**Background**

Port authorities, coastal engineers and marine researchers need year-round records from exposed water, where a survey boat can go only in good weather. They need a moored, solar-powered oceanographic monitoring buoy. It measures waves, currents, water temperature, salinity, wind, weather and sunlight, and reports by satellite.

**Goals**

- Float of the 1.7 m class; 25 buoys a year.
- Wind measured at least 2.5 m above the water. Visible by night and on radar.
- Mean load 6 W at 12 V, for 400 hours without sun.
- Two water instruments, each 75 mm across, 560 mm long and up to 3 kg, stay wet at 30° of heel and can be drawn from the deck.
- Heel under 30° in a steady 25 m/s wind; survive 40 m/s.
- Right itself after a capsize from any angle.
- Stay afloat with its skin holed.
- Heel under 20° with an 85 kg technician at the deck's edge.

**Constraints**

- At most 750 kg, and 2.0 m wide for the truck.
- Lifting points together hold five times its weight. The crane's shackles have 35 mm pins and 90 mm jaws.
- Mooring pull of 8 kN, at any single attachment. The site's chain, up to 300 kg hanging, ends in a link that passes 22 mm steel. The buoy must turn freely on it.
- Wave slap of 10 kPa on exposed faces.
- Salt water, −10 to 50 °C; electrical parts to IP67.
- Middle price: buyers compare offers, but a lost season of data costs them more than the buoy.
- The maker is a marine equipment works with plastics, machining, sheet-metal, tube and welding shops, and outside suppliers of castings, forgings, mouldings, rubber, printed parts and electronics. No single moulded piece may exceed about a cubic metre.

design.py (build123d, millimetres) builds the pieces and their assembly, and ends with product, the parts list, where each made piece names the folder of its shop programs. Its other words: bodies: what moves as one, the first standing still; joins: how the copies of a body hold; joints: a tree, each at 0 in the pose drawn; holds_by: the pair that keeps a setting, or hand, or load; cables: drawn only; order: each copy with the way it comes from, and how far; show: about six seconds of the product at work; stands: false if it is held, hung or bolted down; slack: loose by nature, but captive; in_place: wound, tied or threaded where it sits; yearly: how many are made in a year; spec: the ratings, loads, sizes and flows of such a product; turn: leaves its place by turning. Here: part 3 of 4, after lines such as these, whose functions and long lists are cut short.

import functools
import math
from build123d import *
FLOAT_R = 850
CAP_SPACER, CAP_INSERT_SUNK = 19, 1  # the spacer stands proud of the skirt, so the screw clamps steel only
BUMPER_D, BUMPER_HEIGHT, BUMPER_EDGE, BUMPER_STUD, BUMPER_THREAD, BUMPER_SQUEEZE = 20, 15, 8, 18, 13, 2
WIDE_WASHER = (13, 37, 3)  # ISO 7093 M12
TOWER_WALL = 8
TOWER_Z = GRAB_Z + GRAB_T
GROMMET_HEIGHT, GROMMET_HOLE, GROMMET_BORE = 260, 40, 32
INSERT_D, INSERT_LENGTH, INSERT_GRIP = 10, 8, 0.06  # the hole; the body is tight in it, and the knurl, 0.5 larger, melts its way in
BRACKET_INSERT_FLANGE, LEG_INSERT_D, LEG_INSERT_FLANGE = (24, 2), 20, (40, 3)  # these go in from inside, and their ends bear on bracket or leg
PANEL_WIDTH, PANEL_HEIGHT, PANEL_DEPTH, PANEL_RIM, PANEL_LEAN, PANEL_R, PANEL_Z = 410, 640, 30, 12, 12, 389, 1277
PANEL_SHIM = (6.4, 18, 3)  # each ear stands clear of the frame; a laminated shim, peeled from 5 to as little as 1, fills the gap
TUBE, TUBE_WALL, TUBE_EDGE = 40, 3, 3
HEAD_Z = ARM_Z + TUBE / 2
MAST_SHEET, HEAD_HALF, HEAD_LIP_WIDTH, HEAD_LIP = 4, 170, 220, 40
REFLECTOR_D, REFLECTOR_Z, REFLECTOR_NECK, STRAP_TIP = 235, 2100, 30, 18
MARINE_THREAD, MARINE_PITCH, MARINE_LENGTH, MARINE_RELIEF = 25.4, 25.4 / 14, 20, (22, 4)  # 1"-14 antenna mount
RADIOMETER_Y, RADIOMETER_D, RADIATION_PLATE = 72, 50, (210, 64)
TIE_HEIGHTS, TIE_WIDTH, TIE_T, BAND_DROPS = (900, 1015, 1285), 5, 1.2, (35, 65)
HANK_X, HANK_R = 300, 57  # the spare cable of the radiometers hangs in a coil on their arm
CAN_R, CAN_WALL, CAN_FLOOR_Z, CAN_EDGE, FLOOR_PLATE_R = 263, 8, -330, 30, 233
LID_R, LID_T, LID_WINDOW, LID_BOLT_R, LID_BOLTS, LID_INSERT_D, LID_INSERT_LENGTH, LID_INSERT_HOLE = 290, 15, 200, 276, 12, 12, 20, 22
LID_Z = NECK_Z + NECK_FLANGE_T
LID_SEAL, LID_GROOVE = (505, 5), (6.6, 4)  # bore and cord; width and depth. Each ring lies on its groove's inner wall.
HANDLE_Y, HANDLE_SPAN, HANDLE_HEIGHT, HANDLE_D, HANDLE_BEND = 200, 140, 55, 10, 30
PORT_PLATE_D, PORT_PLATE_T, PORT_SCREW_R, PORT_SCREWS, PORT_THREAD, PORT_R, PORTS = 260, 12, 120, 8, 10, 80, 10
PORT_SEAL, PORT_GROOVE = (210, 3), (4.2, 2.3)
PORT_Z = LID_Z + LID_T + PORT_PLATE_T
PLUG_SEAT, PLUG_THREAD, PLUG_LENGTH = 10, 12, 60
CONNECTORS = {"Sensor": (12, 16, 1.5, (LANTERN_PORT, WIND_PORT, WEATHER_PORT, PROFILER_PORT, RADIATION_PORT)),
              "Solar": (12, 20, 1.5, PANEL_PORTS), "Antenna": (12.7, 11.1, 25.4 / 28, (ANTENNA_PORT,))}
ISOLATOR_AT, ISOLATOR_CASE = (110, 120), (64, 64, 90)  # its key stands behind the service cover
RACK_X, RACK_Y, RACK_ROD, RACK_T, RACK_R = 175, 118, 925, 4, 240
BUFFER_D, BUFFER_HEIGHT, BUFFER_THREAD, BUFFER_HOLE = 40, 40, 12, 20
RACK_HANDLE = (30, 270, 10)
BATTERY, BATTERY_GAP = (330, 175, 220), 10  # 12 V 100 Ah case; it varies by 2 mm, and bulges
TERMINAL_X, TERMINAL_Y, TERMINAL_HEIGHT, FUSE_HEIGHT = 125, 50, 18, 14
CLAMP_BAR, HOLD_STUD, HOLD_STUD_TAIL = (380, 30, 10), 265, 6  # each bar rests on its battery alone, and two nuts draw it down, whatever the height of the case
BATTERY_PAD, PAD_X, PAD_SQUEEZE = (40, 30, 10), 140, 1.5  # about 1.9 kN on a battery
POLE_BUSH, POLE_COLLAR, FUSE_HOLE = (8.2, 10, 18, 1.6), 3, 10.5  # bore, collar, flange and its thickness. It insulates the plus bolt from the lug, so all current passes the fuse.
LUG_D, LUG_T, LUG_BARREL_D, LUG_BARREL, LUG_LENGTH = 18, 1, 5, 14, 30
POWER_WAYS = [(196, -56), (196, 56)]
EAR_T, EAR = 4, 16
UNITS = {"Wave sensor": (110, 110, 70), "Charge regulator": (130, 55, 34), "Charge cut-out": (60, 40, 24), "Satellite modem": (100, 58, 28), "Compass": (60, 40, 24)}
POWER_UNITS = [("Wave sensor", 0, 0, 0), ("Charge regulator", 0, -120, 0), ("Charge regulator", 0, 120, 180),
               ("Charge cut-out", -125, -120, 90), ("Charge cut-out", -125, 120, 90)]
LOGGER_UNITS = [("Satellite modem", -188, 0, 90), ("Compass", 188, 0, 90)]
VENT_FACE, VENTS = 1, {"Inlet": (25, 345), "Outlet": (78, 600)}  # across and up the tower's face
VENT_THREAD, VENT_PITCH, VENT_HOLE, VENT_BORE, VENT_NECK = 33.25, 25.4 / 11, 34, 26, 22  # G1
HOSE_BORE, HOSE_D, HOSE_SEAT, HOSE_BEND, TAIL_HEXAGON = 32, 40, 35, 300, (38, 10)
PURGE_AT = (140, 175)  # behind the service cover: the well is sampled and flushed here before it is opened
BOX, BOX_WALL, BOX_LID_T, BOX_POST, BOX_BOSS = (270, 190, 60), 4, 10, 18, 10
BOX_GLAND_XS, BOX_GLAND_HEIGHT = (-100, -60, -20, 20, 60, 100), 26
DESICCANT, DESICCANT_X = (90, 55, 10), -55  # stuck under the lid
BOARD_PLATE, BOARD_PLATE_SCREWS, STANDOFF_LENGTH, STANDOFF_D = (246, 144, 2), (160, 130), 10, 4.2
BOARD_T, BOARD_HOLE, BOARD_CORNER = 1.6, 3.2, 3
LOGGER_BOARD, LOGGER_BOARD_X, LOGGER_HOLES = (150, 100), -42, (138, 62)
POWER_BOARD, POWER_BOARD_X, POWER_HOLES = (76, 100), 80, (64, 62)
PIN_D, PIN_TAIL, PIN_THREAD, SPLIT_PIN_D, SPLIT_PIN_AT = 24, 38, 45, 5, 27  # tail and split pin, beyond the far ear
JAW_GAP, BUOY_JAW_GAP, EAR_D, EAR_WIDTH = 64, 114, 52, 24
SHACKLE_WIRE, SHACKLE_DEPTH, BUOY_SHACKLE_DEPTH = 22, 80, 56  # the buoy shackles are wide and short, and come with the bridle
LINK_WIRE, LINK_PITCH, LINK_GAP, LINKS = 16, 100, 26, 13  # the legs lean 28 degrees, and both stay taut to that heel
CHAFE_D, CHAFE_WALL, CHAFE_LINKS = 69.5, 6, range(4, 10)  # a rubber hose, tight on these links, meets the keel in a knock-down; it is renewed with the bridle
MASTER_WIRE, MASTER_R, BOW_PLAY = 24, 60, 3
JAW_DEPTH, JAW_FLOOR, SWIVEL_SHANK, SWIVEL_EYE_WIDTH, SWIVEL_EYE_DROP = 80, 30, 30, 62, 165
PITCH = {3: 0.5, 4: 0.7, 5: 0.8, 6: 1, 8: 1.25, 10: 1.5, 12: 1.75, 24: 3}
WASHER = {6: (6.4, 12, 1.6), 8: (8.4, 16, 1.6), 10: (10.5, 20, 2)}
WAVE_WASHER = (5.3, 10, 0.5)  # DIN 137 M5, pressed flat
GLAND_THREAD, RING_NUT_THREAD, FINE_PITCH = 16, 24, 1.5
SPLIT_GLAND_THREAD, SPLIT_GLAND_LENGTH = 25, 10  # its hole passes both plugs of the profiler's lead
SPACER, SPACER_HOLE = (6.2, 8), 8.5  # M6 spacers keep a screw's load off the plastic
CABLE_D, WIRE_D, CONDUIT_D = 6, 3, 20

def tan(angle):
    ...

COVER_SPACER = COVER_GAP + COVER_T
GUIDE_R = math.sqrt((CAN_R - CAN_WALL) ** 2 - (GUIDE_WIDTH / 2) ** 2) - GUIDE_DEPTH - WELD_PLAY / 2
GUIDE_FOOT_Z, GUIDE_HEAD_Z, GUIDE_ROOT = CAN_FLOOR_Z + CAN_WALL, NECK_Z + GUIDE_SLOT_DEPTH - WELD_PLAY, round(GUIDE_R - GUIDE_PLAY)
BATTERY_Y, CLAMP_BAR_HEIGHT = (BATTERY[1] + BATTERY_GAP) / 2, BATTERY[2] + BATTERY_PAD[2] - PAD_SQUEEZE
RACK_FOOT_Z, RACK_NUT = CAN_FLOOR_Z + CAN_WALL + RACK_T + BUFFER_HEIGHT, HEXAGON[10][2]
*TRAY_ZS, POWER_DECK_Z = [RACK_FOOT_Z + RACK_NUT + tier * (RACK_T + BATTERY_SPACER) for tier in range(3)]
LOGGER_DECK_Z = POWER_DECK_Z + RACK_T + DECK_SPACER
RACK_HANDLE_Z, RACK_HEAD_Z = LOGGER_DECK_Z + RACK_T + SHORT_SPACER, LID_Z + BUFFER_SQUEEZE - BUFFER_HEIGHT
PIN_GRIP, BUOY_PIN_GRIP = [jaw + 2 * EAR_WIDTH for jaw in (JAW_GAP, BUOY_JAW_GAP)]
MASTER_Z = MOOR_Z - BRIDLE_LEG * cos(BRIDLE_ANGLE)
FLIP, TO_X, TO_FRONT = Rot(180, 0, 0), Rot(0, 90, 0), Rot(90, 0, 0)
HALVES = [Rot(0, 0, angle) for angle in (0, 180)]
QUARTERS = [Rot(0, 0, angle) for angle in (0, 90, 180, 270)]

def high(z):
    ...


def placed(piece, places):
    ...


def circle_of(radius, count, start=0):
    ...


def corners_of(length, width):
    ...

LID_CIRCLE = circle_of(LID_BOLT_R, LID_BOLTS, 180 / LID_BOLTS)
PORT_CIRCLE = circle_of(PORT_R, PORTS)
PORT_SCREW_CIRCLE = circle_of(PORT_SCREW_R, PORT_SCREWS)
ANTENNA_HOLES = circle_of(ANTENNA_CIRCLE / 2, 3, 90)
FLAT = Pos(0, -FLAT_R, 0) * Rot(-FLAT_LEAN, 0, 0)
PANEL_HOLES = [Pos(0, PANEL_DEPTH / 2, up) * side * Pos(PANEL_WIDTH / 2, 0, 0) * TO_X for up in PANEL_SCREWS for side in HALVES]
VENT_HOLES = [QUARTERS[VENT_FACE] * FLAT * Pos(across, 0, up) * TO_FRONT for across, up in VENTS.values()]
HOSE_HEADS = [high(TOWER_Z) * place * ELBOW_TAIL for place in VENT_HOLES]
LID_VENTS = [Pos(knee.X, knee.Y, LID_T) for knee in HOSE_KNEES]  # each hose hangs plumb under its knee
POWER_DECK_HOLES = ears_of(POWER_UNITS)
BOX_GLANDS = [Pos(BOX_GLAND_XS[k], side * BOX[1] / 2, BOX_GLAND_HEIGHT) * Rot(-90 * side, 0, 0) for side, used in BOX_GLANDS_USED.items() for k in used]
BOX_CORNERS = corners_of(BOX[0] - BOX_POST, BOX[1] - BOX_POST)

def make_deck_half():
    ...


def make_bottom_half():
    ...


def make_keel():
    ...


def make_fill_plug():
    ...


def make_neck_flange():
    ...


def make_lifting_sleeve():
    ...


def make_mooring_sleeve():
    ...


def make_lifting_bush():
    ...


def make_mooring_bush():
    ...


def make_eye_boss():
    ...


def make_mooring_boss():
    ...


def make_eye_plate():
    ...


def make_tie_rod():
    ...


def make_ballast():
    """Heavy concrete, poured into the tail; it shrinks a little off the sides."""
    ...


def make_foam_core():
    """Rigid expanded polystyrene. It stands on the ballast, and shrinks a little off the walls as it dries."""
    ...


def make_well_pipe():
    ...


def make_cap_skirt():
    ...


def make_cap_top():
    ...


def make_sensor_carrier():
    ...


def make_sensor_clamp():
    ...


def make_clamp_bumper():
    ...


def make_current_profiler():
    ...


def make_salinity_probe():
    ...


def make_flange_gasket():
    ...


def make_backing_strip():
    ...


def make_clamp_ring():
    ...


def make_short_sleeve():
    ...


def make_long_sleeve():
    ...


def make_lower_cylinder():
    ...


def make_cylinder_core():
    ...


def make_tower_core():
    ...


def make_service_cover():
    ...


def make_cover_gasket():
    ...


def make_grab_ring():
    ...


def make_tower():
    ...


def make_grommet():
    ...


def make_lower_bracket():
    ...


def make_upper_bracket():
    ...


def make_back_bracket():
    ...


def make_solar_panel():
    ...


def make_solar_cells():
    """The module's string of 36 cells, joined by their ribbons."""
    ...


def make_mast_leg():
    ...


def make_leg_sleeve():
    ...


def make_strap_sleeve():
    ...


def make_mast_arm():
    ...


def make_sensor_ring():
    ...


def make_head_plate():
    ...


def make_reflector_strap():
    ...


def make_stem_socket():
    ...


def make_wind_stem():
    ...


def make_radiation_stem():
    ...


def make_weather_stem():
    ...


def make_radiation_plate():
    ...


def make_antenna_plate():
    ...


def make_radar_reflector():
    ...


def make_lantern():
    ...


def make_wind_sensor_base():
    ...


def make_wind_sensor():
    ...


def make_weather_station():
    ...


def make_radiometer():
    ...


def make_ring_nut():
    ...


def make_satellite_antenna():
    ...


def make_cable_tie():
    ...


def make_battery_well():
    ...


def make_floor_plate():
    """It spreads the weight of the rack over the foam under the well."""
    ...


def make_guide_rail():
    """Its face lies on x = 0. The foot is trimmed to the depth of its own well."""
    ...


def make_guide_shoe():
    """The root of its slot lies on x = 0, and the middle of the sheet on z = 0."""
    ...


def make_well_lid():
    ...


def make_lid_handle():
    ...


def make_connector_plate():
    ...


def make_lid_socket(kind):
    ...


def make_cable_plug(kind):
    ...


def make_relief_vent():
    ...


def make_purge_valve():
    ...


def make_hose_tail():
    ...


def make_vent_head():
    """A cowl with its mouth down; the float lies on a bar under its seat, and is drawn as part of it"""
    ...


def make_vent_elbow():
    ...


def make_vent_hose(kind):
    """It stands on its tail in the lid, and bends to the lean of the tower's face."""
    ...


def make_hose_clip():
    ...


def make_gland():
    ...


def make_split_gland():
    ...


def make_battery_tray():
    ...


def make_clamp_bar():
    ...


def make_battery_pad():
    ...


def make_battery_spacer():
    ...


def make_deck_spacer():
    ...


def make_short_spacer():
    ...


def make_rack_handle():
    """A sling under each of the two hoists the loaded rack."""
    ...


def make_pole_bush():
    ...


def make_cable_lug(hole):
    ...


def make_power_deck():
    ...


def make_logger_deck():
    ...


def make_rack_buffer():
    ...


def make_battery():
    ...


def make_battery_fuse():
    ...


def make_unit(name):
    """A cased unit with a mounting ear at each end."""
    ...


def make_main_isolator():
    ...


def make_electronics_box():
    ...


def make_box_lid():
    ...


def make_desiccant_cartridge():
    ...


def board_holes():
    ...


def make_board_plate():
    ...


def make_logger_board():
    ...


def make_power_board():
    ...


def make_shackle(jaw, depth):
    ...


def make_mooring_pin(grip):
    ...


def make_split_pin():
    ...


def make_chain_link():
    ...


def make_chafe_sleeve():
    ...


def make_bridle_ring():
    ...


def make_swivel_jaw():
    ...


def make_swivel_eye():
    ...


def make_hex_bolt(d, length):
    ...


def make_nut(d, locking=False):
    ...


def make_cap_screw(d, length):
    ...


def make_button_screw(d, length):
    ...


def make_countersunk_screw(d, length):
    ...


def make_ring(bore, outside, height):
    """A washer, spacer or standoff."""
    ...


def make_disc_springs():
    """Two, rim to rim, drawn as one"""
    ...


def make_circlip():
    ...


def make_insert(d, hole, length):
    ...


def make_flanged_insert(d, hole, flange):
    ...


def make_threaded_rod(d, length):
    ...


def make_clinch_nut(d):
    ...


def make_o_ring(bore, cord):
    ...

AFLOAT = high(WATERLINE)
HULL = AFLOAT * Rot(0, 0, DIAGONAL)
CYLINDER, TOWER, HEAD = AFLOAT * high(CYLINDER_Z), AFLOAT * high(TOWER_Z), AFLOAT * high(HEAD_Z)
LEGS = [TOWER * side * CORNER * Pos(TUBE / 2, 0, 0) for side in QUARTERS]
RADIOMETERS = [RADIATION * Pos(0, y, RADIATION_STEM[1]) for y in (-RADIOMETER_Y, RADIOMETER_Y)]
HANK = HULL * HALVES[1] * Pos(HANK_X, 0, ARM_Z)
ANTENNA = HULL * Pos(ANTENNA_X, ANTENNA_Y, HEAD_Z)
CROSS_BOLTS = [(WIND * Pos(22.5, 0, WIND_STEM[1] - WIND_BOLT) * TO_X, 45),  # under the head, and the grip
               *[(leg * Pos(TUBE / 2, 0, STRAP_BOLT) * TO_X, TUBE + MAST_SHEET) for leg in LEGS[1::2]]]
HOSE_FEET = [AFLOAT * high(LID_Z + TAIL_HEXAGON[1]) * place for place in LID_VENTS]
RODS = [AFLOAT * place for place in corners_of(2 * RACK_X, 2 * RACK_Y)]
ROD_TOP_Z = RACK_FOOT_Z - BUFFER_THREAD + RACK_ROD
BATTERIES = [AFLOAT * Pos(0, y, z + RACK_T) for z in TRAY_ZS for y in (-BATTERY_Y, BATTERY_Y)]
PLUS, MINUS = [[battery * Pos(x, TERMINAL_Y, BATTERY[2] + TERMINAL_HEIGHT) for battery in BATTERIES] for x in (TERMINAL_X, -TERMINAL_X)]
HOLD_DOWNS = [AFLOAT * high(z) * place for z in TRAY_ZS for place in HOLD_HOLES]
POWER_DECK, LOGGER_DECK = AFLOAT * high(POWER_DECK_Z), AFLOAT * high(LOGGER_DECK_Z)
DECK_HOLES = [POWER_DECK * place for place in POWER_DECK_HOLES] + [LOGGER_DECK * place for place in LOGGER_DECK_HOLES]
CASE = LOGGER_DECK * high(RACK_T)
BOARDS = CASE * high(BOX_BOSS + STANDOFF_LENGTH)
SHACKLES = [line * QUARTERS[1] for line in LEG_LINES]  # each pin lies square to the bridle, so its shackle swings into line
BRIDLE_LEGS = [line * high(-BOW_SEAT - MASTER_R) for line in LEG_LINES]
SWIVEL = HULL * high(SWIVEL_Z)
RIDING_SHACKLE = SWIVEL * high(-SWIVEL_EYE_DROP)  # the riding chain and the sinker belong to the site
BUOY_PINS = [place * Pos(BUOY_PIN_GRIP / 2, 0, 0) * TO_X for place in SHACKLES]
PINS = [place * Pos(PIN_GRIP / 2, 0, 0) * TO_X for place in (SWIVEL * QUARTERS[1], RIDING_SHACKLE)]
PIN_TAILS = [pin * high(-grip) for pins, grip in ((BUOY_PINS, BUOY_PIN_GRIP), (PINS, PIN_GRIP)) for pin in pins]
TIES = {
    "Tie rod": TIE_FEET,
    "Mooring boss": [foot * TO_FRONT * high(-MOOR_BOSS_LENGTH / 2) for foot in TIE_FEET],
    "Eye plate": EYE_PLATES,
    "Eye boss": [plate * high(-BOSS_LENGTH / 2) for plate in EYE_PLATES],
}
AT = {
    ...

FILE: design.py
    "Cross bolt": [head for head, _ in CROSS_BOLTS],
    "Cross nut": [head * high(-grip) * FLIP for head, grip in CROSS_BOLTS],
    "Antenna plate": [ANTENNA],
    "Satellite antenna": [ANTENNA * high(MAST_SHEET)],
    "Antenna screw": [ANTENNA * place * FLIP for place in ANTENNA_HOLES],
    "Cable tie": [*[LEGS[2] * high(up) for up in TIE_HEIGHTS], HANK * TO_X * HALVES[1] * high(-TIE_WIDTH / 2)],
    "Radiometer band": [RADIOMETERS[1] * high(-drop) for drop in BAND_DROPS],

    "Battery well": [AFLOAT],
    "Floor plate": [AFLOAT * high(CAN_FLOOR_Z + CAN_WALL)],
    "Guide rail": [AFLOAT * place for place in circle_of(GUIDE_R, 4)],
    "Guide shoe": [AFLOAT * high(z + RACK_T / 2) * place for z in (*TRAY_ZS, POWER_DECK_Z) for place in circle_of(GUIDE_ROOT, 4)],
    "Lid insert": [AFLOAT * high(LID_Z) * place for place in LID_CIRCLE],
    "Lid seal": [AFLOAT * high(LID_Z - LID_GROOVE[1] / 2)],
    "Well lid": [AFLOAT * high(LID_Z)],
    "Lid handle": [AFLOAT * Pos(0, y, LID_Z + LID_T) for y in (-HANDLE_Y, HANDLE_Y)],
    "Lid washer": [AFLOAT * high(LID_Z + LID_T) * place for place in LID_CIRCLE],
    "Lid bolt": [AFLOAT * high(LID_Z + LID_T + WASHER[8][2]) * place for place in LID_CIRCLE],
    "Plate seal": [AFLOAT * high(LID_Z + LID_T + PORT_GROOVE[1] / 2)],
    "Connector plate": [AFLOAT * high(LID_Z + LID_T)],
    "Plate washer": [AFLOAT * high(PORT_Z) * place for place in PORT_SCREW_CIRCLE],
    "Plate screw": [AFLOAT * high(PORT_Z + WAVE_WASHER[2]) * place for place in PORT_SCREW_CIRCLE],
    **{f"{kind} {end}": [AFLOAT * high(z) * PORT_CIRCLE[port] for port in ports]
       for kind, (*_, ports) in CONNECTORS.items() for end, z in (("socket", PORT_Z), ("plug", PORT_Z + PLUG_SEAT))},
    "Relief vent": [AFLOAT * high(PORT_Z)],
    "Purge valve": [AFLOAT * Pos(*PURGE_AT, LID_Z + LID_T)],
    "Hose tail": [AFLOAT * high(LID_Z) * place for place in LID_VENTS],
    **{f"{kind} hose": [foot * QUARTERS[VENT_FACE]] for kind, foot in zip(VENTS, HOSE_FEET)},
    "Hose clip": [end * high(HOSE_SEAT / 2) for end in (*[AFLOAT * head * QUARTERS[1] for head in HOSE_HEADS], *HOSE_FEET)],
    "Vent elbow": [TOWER * place for place in VENT_HOLES],
    "Vent head": [TOWER * place for place in VENT_HOLES],
    "Main isolator": [AFLOAT * Pos(*ISOLATOR_AT, LID_Z)],
    "Isolator nut": [AFLOAT * Pos(*ISOLATOR_AT, LID_Z + LID_T)],

    "Rack rod": [rod * high(ROD_TOP_Z) for rod in RODS],
    "Rack buffer": [rod * end for end in (high(RACK_FOOT_Z) * FLIP, high(RACK_HEAD_Z)) for rod in RODS],
    "Rack nut": [rod * level for level in (high(TRAY_ZS[0]) * FLIP, high(RACK_HANDLE_Z + RACK_HANDLE[2]), high(RACK_HEAD_Z - RACK_NUT)) for rod in RODS],
    "Battery spacer": [rod * high(z + RACK_T) for z in TRAY_ZS for rod in RODS],
    "Short spacer": [rod * high(LOGGER_DECK_Z + RACK_T) for rod in RODS],
    "Deck spacer": [rod * high(POWER_DECK_Z + RACK_T) for rod in RODS],
    "Rack handle": [AFLOAT * Pos(x, 0, RACK_HANDLE_Z) for x in (-RACK_X, RACK_X)],
    "Battery tray": [AFLOAT * high(z) for z in TRAY_ZS],
    "Battery": BATTERIES,
    "Battery pad": [battery * Pos(x, 0, BATTERY[2] - PAD_SQUEEZE) for battery in BATTERIES for x in (-PAD_X, PAD_X)],
    "Clamp bar": [battery * high(CLAMP_BAR_HEIGHT) for battery in BATTERIES],
    "Tray nut": [place * FLIP for place in HOLD_DOWNS],
    "Hold-down stud": [place * high(HOLD_STUD - HOLD_STUD_TAIL) for place in HOLD_DOWNS],
    "Hold-down nut": [place * high(RACK_T + CLAMP_BAR_HEIGHT + CLAMP_BAR[2]) for place in HOLD_DOWNS],
    "Battery fuse": PLUS,
    "Fuse lug": [pole * high(FUSE_HEIGHT) * HALVES[1] for pole in PLUS],
    "Cable lug": MINUS,
    "Pole bush": [pole * high(FUSE_HEIGHT + LUG_T) for pole in PLUS],
    "Pole washer": [*[pole * high(FUSE_HEIGHT + LUG_T + POLE_BUSH[3]) for pole in PLUS], *[pole * high(LUG_T) for pole in MINUS]],
    "Plus bolt": [pole * high(FUSE_HEIGHT + LUG_T + POLE_BUSH[3] + WASHER[8][2]) for pole in PLUS],
    "Minus bolt": [pole * high(LUG_T + WASHER[8][2]) for pole in MINUS],
    "Power deck": [POWER_DECK],
    "Logger deck": [LOGGER_DECK],
    "Deck nut": [place * FLIP for place in DECK_HOLES],
    "Unit screw": [place * high(RACK_T + EAR_T) for place in DECK_HOLES],
    **{unit: [deck * Pos(x, y, RACK_T) * Rot(0, 0, angle) for deck, units in ((POWER_DECK, POWER_UNITS), (LOGGER_DECK, LOGGER_UNITS))
              for name, x, y, angle in units if name == unit] for unit in UNITS},
    "Electronics box": [CASE],
    "Box lid": [CASE * high(BOX[2])],
    "Desiccant cartridge": [CASE * Pos(DESICCANT_X, 0, BOX[2] + BOX_LID_T - BOX_WALL)],
    "Box screw": [CASE * high(BOX[2] + BOX_LID_T) * place for place in BOX_CORNERS],
    "Box gland": [CASE * place for place in BOX_GLANDS],
    "Board plate": [CASE * high(BOX_BOSS)],
    "Standoff": [CASE * high(BOX_BOSS) * place for place in board_holes()],
    "Logger board": [BOARDS * Pos(LOGGER_BOARD_X, 0, 0)],
    "Power board": [BOARDS * Pos(POWER_BOARD_X, 0, 0)],
    "Board screw": [*[CASE * high(BOX_BOSS + BOARD_PLATE[2]) * place for place in corners_of(*BOARD_PLATE_SCREWS)], *[BOARDS * high(BOARD_T) * place for place in board_holes()]],

    "Buoy shackle": SHACKLES,
    "Buoy shackle pin": BUOY_PINS,
    "Shackle": [RIDING_SHACKLE],
    "Mooring pin": PINS,
    "Mooring nut": [tail * FLIP for tail in PIN_TAILS],
    "Split pin": [tail * high(-SPLIT_PIN_AT) * TO_FRONT * high(PIN_D / 2 + 2) * QUARTERS[1] for tail in PIN_TAILS],

    "Bridle link": [leg * high(-MASTER_R - (k + 0.5) * LINK_PITCH) * QUARTERS[1 - k % 2] for leg in BRIDLE_LEGS for k in range(LINKS)],
    "Bridle ring": [HULL * high(MASTER_Z), *BRIDLE_LEGS],
    "Chafe sleeve": [leg * high(LINK_GAP - MASTER_R - CHAFE_LINKS.stop * LINK_PITCH) for leg in BRIDLE_LEGS],
    "Swivel jaw": [SWIVEL * QUARTERS[1]],
    "Swivel eye": [SWIVEL],
}


if __name__ == "__main__":
    assembly = Compound(children=[
        *placed(make_tie_rod(), AT["Tie rod"]),  # Tie rod
        *placed(make_mooring_boss(), AT["Mooring boss"]),  # Mooring boss
        *placed(make_eye_plate(), AT["Eye plate"]),  # Eye plate
        *placed(make_eye_boss(), AT["Eye boss"]),  # Eye boss
        *placed(make_mooring_sleeve(), AT["Mooring sleeve"]),  # Mooring sleeve
        *placed(make_mooring_bush(), AT["Mooring bush"]),  # Mooring bush
        *placed(make_lifting_sleeve(), AT["Lifting sleeve"]),  # Lifting sleeve
        *placed(make_lifting_bush(), AT["Lifting bush"]),  # Lifting bush
        *placed(make_circlip(), AT["Bush circlip"]),  # Bush circlip
        *placed(make_deck_half(), AT["Deck half"]),  # Deck half
        *placed(make_bottom_half(), AT["Bottom half"]),  # Bottom half
        *placed(make_keel(), AT["Keel"]),  # Keel
        *placed(make_ballast(), AT["Ballast"]),  # Ballast
        *placed(make_foam_core(), AT["Foam core"]),  # Foam core
        *placed(make_fill_plug(), AT["Fill plug"]),  # Fill plug
        *placed(make_neck_flange(), AT["Neck flange"]),  # Neck flange
        *placed(make_well_pipe(), AT["Well pipe"]),  # Well pipe
        *placed(make_insert(6, INSERT_D, INSERT_LENGTH), AT["Pipe insert"]),  # Pipe insert
        *placed(make_cap_skirt(), AT["Cap skirt"]),  # Cap skirt
        *placed(make_cap_top(), AT["Cap top"]),  # Cap top
        *placed(make_ring(*SPACER, CAP_SPACER), AT["Cap spacer"]),  # Cap spacer
        *placed(make_button_screw(6, 30), AT["Cap screw"]),  # Cap screw
        *placed(make_split_gland(), AT["Cap gland"]),  # Cap gland
        *placed(make_sensor_carrier(), AT["Sensor carrier"]),  # Sensor carrier
        *placed(make_countersunk_screw(6, 25), AT["Carrier screw"]),  # Carrier screw
        *placed(make_nut(6, locking=True), AT["Carrier nut"]),  # Carrier nut
        *placed(make_sensor_clamp(), AT["Sensor clamp"]),  # Sensor clamp
        *placed(make_clamp_bumper(), AT["Clamp bumper"]),  # Clamp bumper
        *placed(make_nut(6), AT["Bumper nut"]),  # Bumper nut
        *placed(make_cap_screw(6, 30), AT["Clamp screw"]),  # Clamp screw
        *placed(make_nut(6, locking=True), AT["Clamp nut"]),  # Clamp nut
        *placed(make_cap_screw(6, 50), AT["Pinch screw"]),  # Pinch screw
        *placed(make_nut(6, locking=True), AT["Pinch nut"]),  # Pinch nut
        *placed(make_current_profiler(), AT["Current profiler"]),  # Current profiler
        *placed(make_salinity_probe(), AT["Salinity probe"]),  # Salinity probe
        *placed(make_flange_gasket(), AT["Flange gasket"]),  # Flange gasket
        *placed(make_lower_cylinder(), AT["Lower cylinder"]),  # Lower cylinder
        *placed(make_cylinder_core(), AT["Cylinder core"]),  # Cylinder core
        *placed(make_grab_ring(), AT["Grab ring"]),  # Grab ring
        *placed(make_tower(), AT["Tower"]),  # Tower
        *placed(make_tower_core(), AT["Tower core"]),  # Tower core
        *placed(make_short_sleeve(), AT["Short sleeve"]),  # Short sleeve
        *placed(make_long_sleeve(), AT["Long sleeve"]),  # Long sleeve
        *placed(make_backing_strip(), AT["Backing strip"]),  # Backing strip
        *placed(make_clamp_ring(), AT["Clamp ring"]),  # Clamp ring
        *placed(make_hex_bolt(12, 110), AT["Neck bolt"]),  # Neck bolt
        *placed(make_hex_bolt(12, 160), AT["Tower bolt"]),  # Tower bolt
        *placed(make_ring(*WIDE_WASHER), AT["Flange washer"]),  # Flange washer
        *placed(make_disc_springs(), AT["Disc spring"]),  # Disc spring
        *placed(make_nut(12, locking=True), AT["Flange nut"]),  # Flange nut
        *placed(make_split_gland(), AT["Tower gland"]),  # Tower gland
        *placed(make_insert(6, INSERT_D, INSERT_LENGTH), AT["Cover insert"]),  # Cover insert
        *placed(make_cover_gasket(), AT["Cover gasket"]),  # Cover gasket
        *placed(make_service_cover(), AT["Service cover"]),  # Service cover
        *placed(make_ring(*SPACER, COVER_SPACER), AT["Cover spacer"]),  # Cover spacer
        *placed(make_ring(*WASHER[6]), AT["Cover washer"]),  # Cover washer
        *placed(make_button_screw(6, 16), AT["Cover screw"]),  # Cover screw
        *placed(make_grommet(), AT["Grommet"]),  # Grommet
        *placed(make_flanged_insert(6, INSERT_D, BRACKET_INSERT_FLANGE), AT["Bracket insert"]),  # Bracket insert
        *placed(make_lower_bracket(), AT["Lower bracket"]),  # Lower bracket
        *placed(make_upper_bracket(), AT["Upper bracket"]),  # Upper bracket
        *placed(make_back_bracket(), AT["Back bracket"]),  # Back bracket
        *placed(make_button_screw(6, 20), AT["Bracket screw"]),  # Bracket screw
        *placed(make_solar_panel(), AT["Solar panel"]),  # Solar panel
        *placed(make_solar_cells(), AT["Solar cells"]),  # Solar cells
        *placed(make_ring(*PANEL_SHIM), AT["Panel shim"]),  # Panel shim
        *placed(make_button_screw(6, 20), AT["Panel screw"]),  # Panel screw
        *placed(make_mast_leg(), AT["Mast leg"]),  # Mast leg
        *placed(make_flanged_insert(10, LEG_INSERT_D, LEG_INSERT_FLANGE), AT["Leg insert"]),  # Leg insert
        *placed(make_leg_sleeve(), AT["Leg sleeve"]),  # Leg sleeve
        *placed(make_strap_sleeve(), AT["Strap sleeve"]),  # Strap sleeve
        *placed(make_ring(*WASHER[10]), AT["Leg washer"]),  # Leg washer
        *placed(make_hex_bolt(10, 55), AT["Leg bolt"]),  # Leg bolt
        *placed(make_mast_arm(), AT["Mast arm"]),  # Mast arm
        *placed(make_sensor_ring(), AT["Sensor ring"]),  # Sensor ring
        *placed(make_head_plate(), AT["Head plate"]),  # Head plate
        *placed(make_radar_reflector(), AT["Radar reflector"]),  # Radar reflector
        *placed(make_reflector_strap(), AT["Reflector strap"]),  # Reflector strap
        *placed(make_hex_bolt(10, 25), AT["Reflector bolt"]),  # Reflector bolt
        *placed(make_lantern(), AT["Lantern"]),  # Lantern
        *placed(make_clinch_nut(6), AT["Lantern nut"]),  # Lantern nut
        *placed(make_button_screw(6, 20), AT["Lantern screw"]),  # Lantern screw
        *placed(make_stem_socket(), AT["Stem socket"]),  # Stem socket
        *placed(make_button_screw(6, 12), AT["Stem screw"]),  # Stem screw
        *placed(make_wind_stem(), AT["Wind stem"]),  # Wind stem
        *placed(make_wind_sensor_base(), AT["Wind sensor base"]),  # Wind sensor base
        *placed(make_wind_sensor(), AT["Wind sensor"]),  # Wind sensor
        *placed(make_weather_stem(), AT["Weather stem"]),  # Weather stem
        *placed(make_weather_station(), AT["Weather station"]),  # Weather station
        *placed(make_radiation_stem(), AT["Radiation stem"]),  # Radiation stem
        *placed(make_radiation_plate(), AT["Radiation plate"]),  # Radiation plate
        *placed(make_radiometer(), AT["Radiometer"]),  # Radiometer
        *placed(make_ring_nut(), AT["Radiometer nut"]),  # Radiometer nut
        *placed(make_hex_bolt(6, 55), AT["Cross bolt"]),  # Cross bolt
        *placed(make_nut(6, locking=True), AT["Cross nut"]),  # Cross nut
        *placed(make_antenna_plate(), AT["Antenna plate"]),  # Antenna plate
        *placed(make_satellite_antenna(), AT["Satellite antenna"]),  # Satellite antenna
        *placed(make_button_screw(6, 16), AT["Antenna screw"]),  # Antenna screw
        *placed(make_cable_tie(), AT["Cable tie"]),  # Cable tie
        *placed(make_ring(RADIOMETER_D, RADIOMETER_D + 2 * TIE_T, 2 * TIE_WIDTH), AT["Radiometer band"]),  # Radiometer band
        *placed(make_battery_well(), AT["Battery well"]),  # Battery well
        *placed(make_floor_plate(), AT["Floor plate"]),  # Floor plate
        *placed(make_guide_rail(), AT["Guide rail"]),  # Guide rail
        *placed(make_guide_shoe(), AT["Guide shoe"]),  # Guide shoe
        *placed(make_insert(8, LID_INSERT_D, LID_INSERT_LENGTH), AT["Lid insert"]),  # Lid insert
        *placed(make_o_ring(*LID_SEAL), AT["Lid seal"]),  # Lid seal
        *placed(make_well_lid(), AT["Well lid"]),  # Well lid
        *placed(make_lid_handle(), AT["Lid handle"]),  # Lid handle
        *placed(make_ring(*WASHER[8]), AT["Lid washer"]),  # Lid washer
        *placed(make_hex_bolt(8, 30), AT["Lid bolt"]),  # Lid bolt
        *placed(make_o_ring(*PORT_SEAL), AT["Plate seal"]),  # Plate seal
        *placed(make_connector_plate(), AT["Connector plate"]),  # Connector plate
        *placed(make_ring(*WAVE_WASHER), AT["Plate washer"]),  # Plate washer
        *placed(make_cap_screw(5, 20), AT["Plate screw"]),  # Plate screw
        *placed(make_lid_socket("Sensor"), AT["Sensor socket"]),  # Sensor socket
        *placed(make_lid_socket("Solar"), AT["Solar socket"]),  # Solar socket
        *placed(make_lid_socket("Antenna"), AT["Antenna socket"]),  # Antenna socket
        *placed(make_cable_plug("Sensor"), AT["Sensor plug"]),  # Sensor plug
        *placed(make_cable_plug("Solar"), AT["Solar plug"]),  # Solar plug
        *placed(make_cable_plug("Antenna"), AT["Antenna plug"]),  # Antenna plug
        *placed(make_relief_vent(), AT["Relief vent"]),  # Relief vent
        *placed(make_purge_valve(), AT["Purge valve"]),  # Purge valve
        *placed(make_hose_tail(), AT["Hose tail"]),  # Hose tail
        *placed(make_vent_hose("Inlet"), AT["Inlet hose"]),  # Inlet hose
        *placed(make_vent_hose("Outlet"), AT["Outlet hose"]),  # Outlet hose
        *placed(make_hose_clip(), AT["Hose clip"]),  # Hose clip
        *placed(make_vent_elbow(), AT["Vent elbow"]),  # Vent elbow
        *placed(make_vent_head(), AT["Vent head"]),  # Vent head
        *placed(make_threaded_rod(10, RACK_ROD), AT["Rack rod"]),  # Rack rod
        *placed(make_rack_buffer(), AT["Rack buffer"]),  # Rack buffer
        *placed(make_nut(10), AT["Rack nut"]),  # Rack nut
        *placed(make_battery_spacer(), AT["Battery spacer"]),  # Battery spacer
        *placed(make_short_spacer(), AT["Short spacer"]),  # Short spacer
        *placed(make_deck_spacer(), AT["Deck spacer"]),  # Deck spacer
        *placed(make_rack_handle(), AT["Rack handle"]),  # Rack handle
        *placed(make_battery_tray(), AT["Battery tray"]),  # Battery tray
        *placed(make_battery(), AT["Battery"]),  # Battery
        *placed(make_battery_pad(), AT["Battery pad"]),  # Battery pad
        *placed(make_clamp_bar(), AT["Clamp bar"]),  # Clamp bar
        *placed(make_clinch_nut(6), AT["Tray nut"]),  # Tray nut
        *placed(make_threaded_rod(6, HOLD_STUD), AT["Hold-down stud"]),  # Hold-down stud
        *placed(make_nut(6, locking=True), AT["Hold-down nut"]),  # Hold-down nut
        *placed(make_battery_fuse(), AT["Battery fuse"]),  # Battery fuse
        *placed(make_cable_lug(FUSE_HOLE), AT["Fuse lug"]),  # Fuse lug
        *placed(make_cable_lug(WASHER[8][0]), AT["Cable lug"]),  # Cable lug
        *placed(make_pole_bush(), AT["Pole bush"]),  # Pole bush
        *placed(make_ring(*WASHER[8]), AT["Pole washer"]),  # Pole washer
        *placed(make_hex_bolt(8, 30), AT["Plus bolt"]),  # Plus bolt
        *placed(make_hex_bolt(8, 16), AT["Minus bolt"]),  # Minus bolt
        *placed(make_power_deck(), AT["Power deck"]),  # Power deck
        *placed(make_logger_deck(), AT["Logger deck"]),  # Logger deck
        *placed(make_clinch_nut(4), AT["Deck nut"]),  # Deck nut
        *placed(make_cap_screw(4, 12), AT["Unit screw"]),  # Unit screw
        *placed(make_unit("Wave sensor"), AT["Wave sensor"]),  # Wave sensor
        *placed(make_unit("Charge regulator"), AT["Charge regulator"]),  # Charge regulator
        *placed(make_unit("Charge cut-out"), AT["Charge cut-out"]),  # Charge cut-out
        *placed(make_main_isolator(), AT["Main isolator"]),  # Main isolator
        *placed(make_ring_nut(), AT["Isolator nut"]),  # Isolator nut
        *placed(make_desiccant_cartridge(), AT["Desiccant cartridge"]),  # Desiccant cartridge
        *placed(make_unit("Satellite modem"), AT["Satellite modem"]),  # Satellite modem
        *placed(make_unit("Compass"), AT["Compass"]),  # Compass
        *placed(make_electronics_box(), AT["Electronics box"]),  # Electronics box
        *placed(make_box_lid(), AT["Box lid"]),  # Box lid
        *placed(make_cap_screw(4, 20), AT["Box screw"]),  # Box screw
        *placed(make_gland(), AT["Box gland"]),  # Box gland
        *placed(make_board_plate(), AT["Board plate"]),  # Board plate
        *placed(make_ring(3, STANDOFF_D, STANDOFF_LENGTH), AT["Standoff"]),  # Standoff
        *placed(make_logger_board(), AT["Logger board"]),  # Logger board
        *placed(make_power_board(), AT["Power board"]),  # Power board
        *placed(make_cap_screw(3, 8), AT["Board screw"]),  # Board screw
        *placed(make_shackle(BUOY_JAW_GAP, BUOY_SHACKLE_DEPTH), AT["Buoy shackle"]),  # Buoy shackle
        *placed(make_shackle(JAW_GAP, SHACKLE_DEPTH), AT["Shackle"]),  # Shackle
        *placed(make_mooring_pin(BUOY_PIN_GRIP), AT["Buoy shackle pin"]),  # Buoy shackle pin
        *placed(make_mooring_pin(PIN_GRIP), AT["Mooring pin"]),  # Mooring pin
        *placed(make_nut(PIN_D), AT["Mooring nut"]),  # Mooring nut
        *placed(make_split_pin(), AT["Split pin"]),  # Split pin
        *placed(make_chain_link(), AT["Bridle link"]),  # Bridle link
        *placed(make_bridle_ring(), AT["Bridle ring"]),  # Bridle ring
        *placed(make_chafe_sleeve(), AT["Chafe sleeve"]),  # Chafe sleeve
        *placed(make_swivel_jaw(), AT["Swivel jaw"]),  # Swivel jaw
        *placed(make_swivel_eye(), AT["Swivel eye"]),  # Swivel eye
    ])


# The product's list of pieces, joins, cables and order of assembly

def copies(*names):
    return [f"{name}-{k + 1}" for name in names for k in range(len(AT[name]))]


def pinned(k):
    return [f"Mooring pin-{k}", *[f"{name}-{len(BUOY_PINS) + k}" for name in ("Mooring nut", "Split pin")]]


def made(material, finish, *names, **more):
    return {name: {"folder": name.lower().replace(" ", "_"), "material": material, "finish": finish, **more} for name in names}


def bought(what, material, finish, *names, **more):
    return {name: {"bought": what, "material": material, "finish": finish, **more} for name in names}


def stainless(what, *names, **more):
    return bought(what, "stainless steel 316", "stainless steel", *names, **more)


def threads(places, d, depth, pitch=None, male=False):
    return [{"male": male, "d": d, "pitch": pitch or PITCH[d], "from": place.position, "to": (place * high(-depth)).position} for place in places]


def connector(kind, what, material, finish):
    """A socket in the connector plate, and its plug."""
    thread, coupling, pitch, _ = CONNECTORS[kind]
    outside = threads([ORIGIN], thread, PORT_PLATE_T, pitch, male=True) + threads([high(PLUG_SEAT + PLUG_THREAD)], coupling, PLUG_THREAD, pitch, male=True)
    return {**stainless(f"{what} bulkhead connector", f"{kind} socket", threads=outside),
            **bought(f"{what} cable plug with locking sleeve", material, finish, f"{kind} plug", threads=threads([FLIP], coupling, PLUG_THREAD + 3, pitch))}


def shackle_bolt(name, grip):
    return bought(f"shackle bolt M{PIN_D}x{grip + PIN_TAIL}, drilled", "alloy steel 42CrMo4", "galvanised steel", name,
                  threads=threads([high(PIN_THREAD - grip - PIN_TAIL)], PIN_D, PIN_THREAD, male=True))


def joined(first, second, how):
    """Joins the copies of two pieces, sharing those of the more numerous among the others."""
    a, b = copies(first), copies(second)
    count = max(len(a), len(b))
    return [[a[k * len(a) // count], b[k * len(b) // count], how] for k in range(count)]


def all_joined(first, second, how):
    return [[a, b, how] for a in copies(first) for b in copies(second) if first != second or a < b]


def point(frame, x=0, y=0, z=0):
    return (frame * Pos(x, y, z)).position


def direction(frame, way):
    return tuple(round(value, 5) for value in point(frame, *way) - frame.position)


def put(name, travel, way=(0, 0, 1), only=None, then=None):
    """Steps that bring the copies of a piece from a side of their own; then is a second move, further out."""
    steps = {}
    for k, place in enumerate(AT[name]):
        if only is None or k in only:
            side, onward = direction(place, way), then and direction(place, then)
            move = {"path": [[travel * value for value in side], onward]} if then else {"from": side, "travel": travel}
            steps.setdefault((side, onward), {"put": [], **move})["put"].append(f"{name}-{k + 1}")
    return list(steps.values())


def aside(name, first, *steps):
    return {"group": name, "steps": [{"put": first}, *steps]}


def bring(names, travel, side=(0, 0, 1)):
    return {"put": names, "from": side, "travel": travel}


def cable(corners, finish="black rubber", d=CABLE_D):
    """A cable on the buoy along straight runs, with bends of four diameters where they meet."""
    runs = [b - a for a, b in zip(corners, corners[1:])]
    through_points = [(corners[0], runs[0])]
    for corner, before, after in zip(corners[1:], runs, runs[1:]):
        back = min(max(4 * d * tan(before.get_angle(after) / 2), 2 * d), 0.48 * before.length, 0.48 * after.length)
        through_points += [(corner - before.normalized() * back, before), (corner + after.normalized() * back, after)]
    return {"d": d, "finish": finish, "through": [["buoy", at, way.normalized()] for at, way in [*through_points, (corners[-1], runs[-1])]]}


def run(frame, *corners):
    return [point(frame, *corner) for corner in corners]


def down_to_plug(port, from_z):
    return run(AFLOAT * PORT_CIRCLE[port], (0, 0, from_z), (0, 0, PORT_Z + PLUG_SEAT + PLUG_LENGTH))


def under_socket(port, to_z):
    return run(AFLOAT * PORT_CIRCLE[port], (0, 0, PORT_Z - PORT_PLATE_T), (0, 0, to_z))


def into_box(gland, side):
    """Through a gland of the electronics box to the terminal behind it."""
    return run(CASE * Pos(BOX_GLAND_XS[gland], 0, BOX_GLAND_HEIGHT), (0, side * 150, 0), (0, side * (LOGGER_BOARD[1] / 2 - 3), 0))


def into_tower(face, across, up, port):
    """Through the grommet of a tower face and down to a plug on the lid."""
    return run(TOWER * QUARTERS[face] * FLAT * Pos(across, 0, GROMMET_HEIGHT + up), (0, up - 38, 0), (0, 110, 0)) + down_to_plug(port, TOWER_Z - 50 + 12 * port)


def mast_cable(head, outward, beside, port):
    """From a sensor, down the tied leg in a lane of its own, and behind the nearest panel."""
    lane, layer = outward * (CABLE_D + 0.4) / 2, (beside + 0.5) * (CABLE_D + 0.4)
    leg = run(LEGS[2] * Pos(lane, -TUBE / 2 - layer, 0), (0, 0, 1350), (0, 0, 840))
    face = run(TOWER * QUARTERS[3] * FLAT * Pos(-layer, -13 - lane, 0), (110, -6, 770 + layer), (10, 0, 700 + layer), (10, -4, 345))
    return cable(head + leg + face + into_tower(3, 10 - layer, -lane, port))


def hank(steps=12):
    """Three turns through the tie on the arm: inward, across and outward again."""
    lay = CABLE_D + 0.4
    turns = [k / steps for k in range(3 * steps + 3)]
    return [point(HANK * high(-HANK_R) * Rot(0, -360 * turn, 0), 0, TUBE / 2 + lay * min(max(2.5 - turn, 0.5), 1.5), HANK_R + lay * min(max(abs(turn - 1.5) - 1, -0.5), 1)) for turn in turns]


def round_reflector(z, *bearings):
    return [point(AFLOAT * Rot(0, 0, bearing), 158, 0, z) for bearing in bearings]


def battery_wire(battery, plus):
    """A battery's own flexible lead, from its lug up through the power deck to the battery terminal of its regulator."""
    tier, lane = battery // 2, 2 * (not plus) + battery % 2
    side, tray, lug = 2 * tier - 1, AT["Battery tray"][tier], AT["Fuse lug" if plus else "Cable lug"][battery]
    x, y, z = POWER_WAYS[tier][0], POWER_WAYS[tier][1] + side * 5 * (lane - 1.5), 270 + 5 * lane
    start = run(lug * high((LUG_BARREL_D + LUG_T) / 2), (LUG_LENGTH, 0, 0), (LUG_LENGTH + 25, 0, 0))
    across = run(tray, (20 - 15 * lane, start[0].Y, z), (20 - 15 * lane, y, z), (x, y, z))
    deck = run(POWER_DECK, (x, y, 25), (160, y, 25), (110, side * (100 + 5 * lane), 25), (UNITS["Charge regulator"][0] / 2, side * (100 + 5 * lane), 25))
    return cable(start + across + deck, "red rubber" if plus else "black rubber", WIRE_D)


def into_isolator(side, x, z):
    return run(AFLOAT, (x, ISOLATOR_AT[1] + side * ISOLATOR_CASE[1] / 2, z))


def regulator_cable(side, solar):
    """From the solar cut-out or the load terminals of a regulator up through the logger deck to the isolator."""
    x, face, y, z = (-125, 150, 199, 587) if solar else (30, 147.5, 190, 575)
    way = run(AFLOAT, (x, side * face, 350), (x, side * y, 350), (90, side * y, 350), (90, side * y, z))
    return cable(way + into_isolator(side, 90, z), "black rubber" if solar else "red rubber")


ORIGIN = Location()
ALONG, ACROSS = direction(HULL, (1, 0, 0)), direction(HULL, (0, 1, 0))
OUT, FRONT, BACK, BELOW = (1, 0, 0), (0, -1, 0), (0, 1, 0), (0, 0, -1)
OUTWARD = (FLOAT_R, 0, 0)
ON_POWER_DECK, ON_LOGGER_DECK = range(len(POWER_DECK_HOLES)), range(len(POWER_DECK_HOLES), len(DECK_HOLES))
HOSES = copies("Inlet hose", "Outlet hose")
CHAINS = [[f"Bridle ring-{k + 2}", *copies("Bridle link")[k * LINKS:(k + 1) * LINKS], "Bridle ring-1"] for k in range(2)]
RING_CROWNS = [point(leg, z=MASTER_R + MASTER_WIRE / 2) for leg in BRIDLE_LEGS]
BLACK, YELLOW, PAINT, WHITE = "#17181c plastic", "#f7b928 plastic", "#f3dc3a paint", "white plastic"

product = {
    "name": "Moored solar metocean buoy, 1.7 m",
    "yearly": 25,
    "pieces": {
        **made("HDPE", BLACK, "Deck half", "Bottom half", "Keel", "Mooring sleeve", "Lifting sleeve", "Fill plug", "Neck flange", "Well pipe", "Cap skirt", "Battery well", "Guide rail",
               "Cylinder core", "Tower core"),
        **made("HDPE", YELLOW, "Lower cylinder", "Grab ring", "Tower"),
        **made("PP", YELLOW, "Service cover"),
        **made("HDPE", WHITE, "Cap top"),
        **made("acetal (POM)", "black plastic", "Sensor clamp", "Connector plate"),
        **made("rubber EPDM", "black rubber", "Flange gasket", "Cover gasket", "Battery pad", "Guide shoe", "Chafe sleeve"),
        **made("stainless steel 316", "stainless steel", *TIES, "Mooring bush", "Lifting bush", "Sensor carrier", "Backing strip", "Clamp ring", "Short sleeve", "Long sleeve", "Weather stem"),
        **made("aluminium 6061-T6", PAINT, "Mast leg", "Mast arm", "Sensor ring", "Stem socket", "Wind stem"),
        **made("aluminium 5052-H32", PAINT, "Head plate", "Antenna plate", "Reflector strap", "Lower bracket", "Upper bracket", "Back bracket"),
        **made("aluminium 6061-T6", "white paint", "Radiation stem", "Radiation plate"),
        **made("aluminium 6061-T6", "anodised aluminium", "Well lid", "Lid handle", "Clamp bar", "Leg sleeve", "Strap sleeve", "Battery spacer", "Short spacer", "Deck spacer", "Rack handle"),
        **made("aluminium 5052-H32", "anodised aluminium", "Floor plate", "Battery tray", "Power deck", "Logger deck", "Board plate"),
        **made("FR4", "green plastic", "Logger board", "Power board"),

        **bought("heavy concrete with steel punchings, 5.6 t/m3, poured", "concrete", "grey paint", "Ballast", grams=205000),
        **bought("expandable polystyrene beads 16 kg/m3, poured in and fused by steam", "PS", WHITE, "Foam core", grams=18100),
        **bought("solar module 12 V 35 W, 640 x 410 x 30", "aluminium 6063-T6", "#e4e8ee paint", "Solar panel", grams=2700,  # its threads are rivet nuts in a hollow frame
                 threads=threads(PANEL_HOLES, 6, PANEL_RIM)),
        **bought("solar module 12 V 35 W, 640 x 410 x 30", "glass", "#3f548c plastic", "Solar cells", grams=300),
        **bought("radar reflector 235 x 590, aluminium corners in a polyethylene case", "HDPE", WHITE, "Radar reflector", grams=2400, threads=threads([FLIP, high(HEAD_Z - REFLECTOR_Z)], 10, 25)),
        **bought("LED marine lantern 12 V 1 W with its own back-up cell and daylight switch", "PC", "#f6f4e4 plastic", "Lantern", grams=1100),
        **bought("ultrasonic wind sensor 12 V 0.2 W, RS-485", "ASA", "#2a2a2e plastic", "Wind sensor base", grams=200),
        **bought("ultrasonic wind sensor 12 V 0.2 W, RS-485", "ASA", WHITE, "Wind sensor", grams=400),
        **bought("weather station sensor 12 V 0.8 W, RS-485", "ASA", WHITE, "Weather station", grams=300, threads=threads([FLIP], MARINE_THREAD, MARINE_LENGTH, MARINE_PITCH)),
        **bought("radiation sensor 12 V 0.1 W, RS-485", "ASA", WHITE, "Radiometer", grams=260, threads=threads([high(14)], RING_NUT_THREAD, 14, FINE_PITCH, male=True)),
        **bought("Iridium and GPS antenna", "ASA", WHITE, "Satellite antenna", grams=600, threads=threads([place * FLIP for place in ANTENNA_HOLES], 6, 15)),
        **bought("acoustic Doppler current profiler 12 V 1 W, RS-485", "acetal (POM)", "black plastic", "Current profiler", grams=2900),
        **bought("self-contained conductivity and temperature recorder", "acetal (POM)", "#24508c plastic", "Salinity probe", grams=2600),
        **bought("sealed lead-acid battery 12 V 100 Ah", "ABS", "dark grey plastic", "Battery", grams=30000,
                 threads=threads([Pos(x, TERMINAL_Y, BATTERY[2] + TERMINAL_HEIGHT) for x in (-TERMINAL_X, TERMINAL_X)], 8, 16)),
        **bought("battery terminal fuse 5 A 58 V, in its stud holder", "copper", "red plastic", "Battery fuse", grams=25),
        **bought("insulating shoulder washer M8, glass-filled", "PBT-GF30", "black plastic", "Pole bush"),
        **bought("crimp ring terminal M8 for 1.5 mm2", "copper", "tin", "Cable lug"),
        **bought("crimp ring terminal M10 for 1.5 mm2", "copper", "tin", "Fuse lug"),
        **bought("inertial wave sensor 12 V 0.6 W, RS-485", "aluminium 6061-T6", "#24508c paint", "Wave sensor", grams=900),
        **bought("solar charge regulator 12 V 10 A with load terminals, potted", "aluminium 6061-T6", "black paint", "Charge regulator", grams=230),
        **bought("over-voltage cut-out 12 V 10 A, temperature-compensated, with its own battery sensing leads, potted", "aluminium 6061-T6", "black paint", "Charge cut-out", grams=100),
        **bought("eight-pole rotary isolator switch 48 V 20 A, sealed", "PA6-GF30", "red plastic", "Main isolator", grams=300,
                 threads=threads([high(LID_T + 10)], RING_NUT_THREAD, LID_T, FINE_PITCH, male=True)),
        **bought("self-adhesive desiccant cartridge", "PC", WHITE, "Desiccant cartridge", grams=45),
        **bought("Iridium modem with GPS receiver 12 V 2 W, RS-232", "aluminium 6061-T6", "anodised aluminium", "Satellite modem", grams=200),
        **bought("tilt-compensated compass sensor 12 V 0.2 W, RS-485", "ABS", "black plastic", "Compass", grams=70),
        **bought("flanged enclosure IP67 270 x 190 x 70 with lid seal", "PC", "light grey plastic", "Electronics box", grams=540, threads=[
            *threads(BOX_GLANDS, GLAND_THREAD, BOX_WALL, FINE_PITCH), *threads([high(BOX[2]) * place for place in BOX_CORNERS], 4, 14),
            *threads([high(BOX_BOSS) * place for place in corners_of(*BOARD_PLATE_SCREWS)], 3, 8)]),
        **bought("enclosure lid with foamed-in seal", "PC", "clear", "Box lid", grams=350),
        # Glands, sockets, valves, hose fittings and isolator come with a face seal each, which is drawn as part of them
        **bought("GLAND M16", "PA6", "black plastic", "Box gland"),
        **bought("split cable gland M25 for leads with plugs, with a slit reducing insert for 6 mm cable", "PA6", "black plastic", "Cap gland", "Tower gland",
                 threads=threads([ORIGIN], SPLIT_GLAND_THREAD, SPLIT_GLAND_LENGTH, FINE_PITCH, male=True)),
        **connector("Sensor", "keyed underwater four-pin", "acetal (POM)", "red plastic"),
        **connector("Solar", "keyed underwater two-pin 10 A", "acetal (POM)", "black plastic"),
        **connector("Antenna", "sealed 50 ohm coaxial TNC", "stainless steel 316", "stainless steel"),
        **stainless("relief vent 34 kPa M16", "Relief vent", grams=60, threads=threads([ORIGIN], GLAND_THREAD, PORT_PLATE_T, FINE_PITCH, male=True)),
        **stainless("self-closing purge and gas sampling valve M16, with cap", "Purge valve", threads=threads([ORIGIN], GLAND_THREAD, LID_T, FINE_PITCH, male=True)),
        **bought("hose tail G1 x 32", "PA6-GF30", "black plastic", "Hose tail", threads=threads([ORIGIN], VENT_THREAD, LID_T, VENT_PITCH, male=True)),
        **bought("hose elbow 32 with swivel nut G1", "PA6-GF30", "black plastic", "Vent elbow", threads=threads([high(-TOWER_WALL)], VENT_THREAD, VENT_NECK + 1 - TOWER_WALL, VENT_PITCH)),
        **bought("air vent head G1 with float and roll-over valve", "PA6-GF30", "black plastic", "Vent head", threads=threads([ORIGIN], VENT_THREAD, VENT_NECK, VENT_PITCH, male=True)),
        **bought("reinforced vent hose 32 x 40", "rubber EPDM", "black rubber", "Inlet hose", "Outlet hose"),
        **stainless("worm-drive hose clip DIN 3017 32-50", "Hose clip"),
        **bought("ORING 505x5", "rubber EPDM", "black rubber", "Lid seal"),
        **bought("ORING 210x3", "rubber EPDM", "black rubber", "Plate seal"),
        **bought("open grommet for a 40 mm hole", "rubber EPDM", "black rubber", "Grommet"),
        **bought("rubber buffer 40 x 40, M10, 45 Shore A", "rubber EPDM", "black rubber", "Rack buffer", grams=80, threads=threads([FLIP], 10, BUFFER_HOLE)),
        **bought("domed rubber bumper 20 x 15, stainless stud M6 x 18, 60 Shore A", "rubber EPDM", "black rubber", "Clamp bumper", threads=threads([ORIGIN], 6, BUMPER_STUD, male=True)),
        **bought("cable tie 4.8 mm, black", "PA6", "black plastic", "Cable tie", flexible=True),
        **bought("cable tie 10 mm, black", "PA6", "black plastic", "Radiometer band", flexible=True),

        **bought("wide-mouth shackle 22 mm, 4.75 t", "steel C45", "galvanised steel", "Shackle"),
        **bought("buoy shackle 22 mm, forged, for a 100 mm eye, 2 t", "steel C45", "galvanised steel", "Buoy shackle"),
        **shackle_bolt("Mooring pin", PIN_GRIP),
        **shackle_bolt("Buoy shackle pin", BUOY_PIN_GRIP),
        **bought("ISO4032 M24", "steel C45", "galvanised steel", "Mooring nut"),
        **stainless("split pin ISO 1234 5x40", "Split pin"),
        **stainless("retaining clip DIN 471 45x1.75", "Bush circlip", flexible=True),
        **bought("two-leg chain bridle, 16 mm long link, with rings", "steel C45", "galvanised steel", "Bridle link", "Bridle ring"),
        **bought("jaw and eye mooring swivel 4.5 t", "steel C45", "galvanised steel", "Swivel jaw", "Swivel eye"),

        # Threads in inserts and tapped metal, and the rack's lowest nuts, take thread lock, which also parts steel from aluminium
        **stainless("knurled insert M6 for plastics", "Pipe insert", "Cover insert", threads=threads([ORIGIN], 6, INSERT_LENGTH)),
        **stainless("flanged knurled insert M6 for plastics", "Bracket insert", threads=threads([ORIGIN], 6, TOWER_WALL + BRACKET_INSERT_FLANGE[1])),
        **stainless("flanged knurled insert M10 for plastics", "Leg insert", threads=threads([ORIGIN], 10, TOWER_WALL + LEG_INSERT_FLANGE[1])),
        **stainless("knurled insert M8 for plastics", "Lid insert", threads=threads([ORIGIN], 8, LID_INSERT_LENGTH)),
        **stainless("ISO4017 M12x160", "Tower bolt"),
        **stainless("ISO4017 M12x110", "Neck bolt"),
        **stainless("ISO4017 M10x55", "Leg bolt"),
        **stainless("ISO4017 M10x25", "Reflector bolt"),
        **stainless("ISO4017 M8x30", "Lid bolt", "Plus bolt"),
        **stainless("ISO4017 M8x16", "Minus bolt"),
        **stainless("ISO4017 M6x55", "Cross bolt"),
        **stainless("ISO4762 M6x50", "Pinch screw"),
        **stainless("ISO4762 M6x30", "Clamp screw"),
        **stainless("ISO4762 M5x20", "Plate screw"),
        **stainless("ISO4762 M4x20", "Box screw"),
        **stainless("ISO4762 M4x12", "Unit screw"),
        **stainless("ISO4762 M3x8", "Board screw"),
        **stainless("ISO7380 M6x30", "Cap screw"),
        **stainless("ISO7380 M6x20", "Lantern screw", "Bracket screw", "Panel screw"),
        **stainless("ISO7380 M6x16", "Cover screw", "Antenna screw"),
        **stainless("ISO7380 M6x12", "Stem screw"),
        **stainless("ISO10642 M6x25", "Carrier screw"),
        **stainless("ISO7040 M12", "Flange nut"),
        **stainless("ISO7040 M6", "Carrier nut", "Clamp nut", "Pinch nut", "Cross nut", "Hold-down nut"),
        **stainless("ISO4032 M10", "Rack nut"),
        **stainless("ISO4032 M6", "Bumper nut"),
        **stainless("ring nut M24x1.5", "Radiometer nut", "Isolator nut", threads=threads([high(7)], RING_NUT_THREAD, 7, FINE_PITCH)),
        **stainless(f"plain spacer 8 x 6.2 x {CAP_SPACER}", "Cap spacer"),
        **stainless(f"plain spacer 8 x 6.2 x {COVER_SPACER}", "Cover spacer"),
        **stainless("DIN137 M5", "Plate washer"),
        **stainless("ISO7089 M10", "Leg washer"),
        **stainless("ISO7089 M8", "Pole washer"),
        **stainless("ISO7089 M6", "Cover washer"),
        **stainless("laminated shim washer 6.4 x 18, peeled to suit", "Panel shim"),
        **stainless("wide washer ISO 7093 M12", "Flange washer"),
        **stainless("pair of disc spring washers DIN 2093 34 x 12.3 x 1.5", "Disc spring"),
        **stainless(f"ROD M10x{RACK_ROD}", "Rack rod"),
        **stainless(f"ROD M6x{HOLD_STUD}", "Hold-down stud"),
        **stainless("CLINCH M6", "Lantern nut", "Tray nut"),
        **stainless("CLINCH M4", "Deck nut"),
        **stainless(f"STANDOFF M3x{STANDOFF_LENGTH}", "Standoff"),
        **bought("NYLON M8", "PA6", "black plastic", "Lid washer"),
    },
    "bodies": {
        **(MOORING := {
            "riding chain": ["Shackle-1", *pinned(2)],
            "swivel eye": copies("Swivel eye"),
            "swivel jaw": ["Swivel jaw-1", *pinned(1)],
            "bridle": copies("Bridle ring", "Bridle link", "Chafe sleeve")}),  # two limp chains, taken as taut; past 28 degrees of roll one goes slack
        "buoy": [copy for copy in copies(*AT) if not any(copy in body for body in MOORING.values())],
    },
    "joins": [
        # TIG welds in 316
        *joined("Eye boss", "Eye plate", "weld"), *joined("Tie rod", "Eye plate", "weld"), *joined("Tie rod", "Mooring boss", "weld"),
        # Extrusion welds in polyethylene; the butt seams are veed by hand, and the shell is tested with air before it is filled
        *joined("Mooring sleeve", "Bottom half", "weld"), *all_joined("Lifting sleeve", "Deck half", "weld"),
        *all_joined("Bottom half", "Bottom half", "weld"), *all_joined("Deck half", "Deck half", "weld"), *joined("Bottom half", "Keel", "weld"),
        *all_joined("Deck half", "Bottom half", "weld"), *joined("Deck half", "Neck flange", "weld"),

        *[[plug, shell, "weld"] for plug, shell in zip(copies("Fill plug"), copies("Bottom half", "Keel"))],
        *[[f"Well pipe-{k}", f"Deck half-{3 - k}", "weld"] for k in (1, 2)], *joined("Well pipe", "Bottom half", "weld"),
        *joined("Battery well", "Neck flange", "weld"), *joined("Guide rail", "Battery well", "weld"), *joined("Cap top", "Cap skirt", "weld"),
        *joined("Cylinder core", "Lower cylinder", "weld"), *joined("Tower core", "Tower", "weld"),
        # TIG welds in aluminium
        *joined("Mast leg", "Mast arm", "weld"), *joined("Mast arm", "Head plate", "weld"), *joined("Mast arm", "Sensor ring", "weld"),
        ["Stem socket-1", "Mast arm-2", "weld"], ["Stem socket-2", "Mast arm-1", "weld"], ["Stem socket-3", "Mast arm-3", "weld"], ["Antenna plate-1", "Mast arm-1", "weld"],
        *joined("Radiation plate", "Radiation stem", "weld"), *joined("Lid handle", "Well lid", "weld"),
        # The knurled inserts go in hot and the plastic sets round them; the clinch parts squeeze the sheet into their grooves
        *joined("Pipe insert", "Well pipe", "press"), *joined("Cover insert", "Lower cylinder", "press"), *joined("Bracket insert", "Tower", "press"), *joined("Leg insert", "Tower", "press"),
        *joined("Lid insert", "Neck flange", "press"), *joined("Lantern nut", "Head plate", "press"), *joined("Tray nut", "Battery tray", "press"), *joined("Standoff", "Board plate", "press"),
        *[[nut, "Power deck-1" if k < len(POWER_DECK_HOLES) else "Logger deck-1", "press"] for k, nut in enumerate(copies("Deck nut"))],
        *[[clamp, "Salinity probe-1" if k < 2 else "Current profiler-1", "clamp"] for k, clamp in enumerate(copies("Sensor clamp"))],
        *[[fitting, HOSES[k % 2], "clamp"] for k, fitting in enumerate(copies("Hose clip"))],
        *[[split_pin, pin, "crimp"] for split_pin, pin in zip(copies("Split pin"), copies("Buoy shackle pin", "Mooring pin"))],  # it is loose in its hole, and held by its spread legs
        *[[tie, "Mast leg-3" if k < len(TIE_HEIGHTS) else "Mast arm-3", "tie"] for k, tie in enumerate(copies("Cable tie"))], *[[band, "Radiometer-2", "tie"] for band in copies("Radiometer band")],
        *[[shoe, copies("Battery tray", "Power deck")[k // 4], "clamp"] for k, shoe in enumerate(copies("Guide shoe"))],
        *joined("Battery pad", "Clamp bar", "glue"), *joined("Desiccant cartridge", "Box lid", "glue"), *joined("Floor plate", "Battery well", "rests"),
        *[[a, b, "linked"] for leg in CHAINS for a, b in zip(leg, leg[1:])],
        *[[sleeve, leg[k + 1], "press"] for sleeve, leg in zip(copies("Chafe sleeve"), CHAINS) for k in CHAFE_LINKS],
        *joined("Buoy shackle pin", "Mooring bush", "linked"),
    ],
    # Nothing is driven: waves, wind and current move the buoy on its mooring, and it heels up to 30 degrees in service.
    "joints": [
        {"name": "drift", "type": "hinge", "on": "riding chain", "moves": "swivel eye", "at": point(RIDING_SHACKLE), "axis": ALONG, "range": [-90, 90], "holds_by": "load"},
        {"name": "swivel yaw", "type": "hinge", "on": "swivel eye", "moves": "swivel jaw", "at": point(SWIVEL, z=-JAW_DEPTH - JAW_FLOOR / 2), "axis": [0, 0, 1], "holds_by": "load"},
        {"name": "roll", "type": "hinge", "on": "swivel jaw", "moves": "bridle", "at": point(SWIVEL), "axis": ACROSS, "range": [-63, 63], "slack": True, "holds_by": "load"},
        {"name": "shackle pitch", "type": "hinge", "on": "bridle", "moves": "buoy", "at": RING_CROWNS[0], "axis": ALONG, "range": [-65, 65], "slack": True, "holds_by": "load"},
    ],
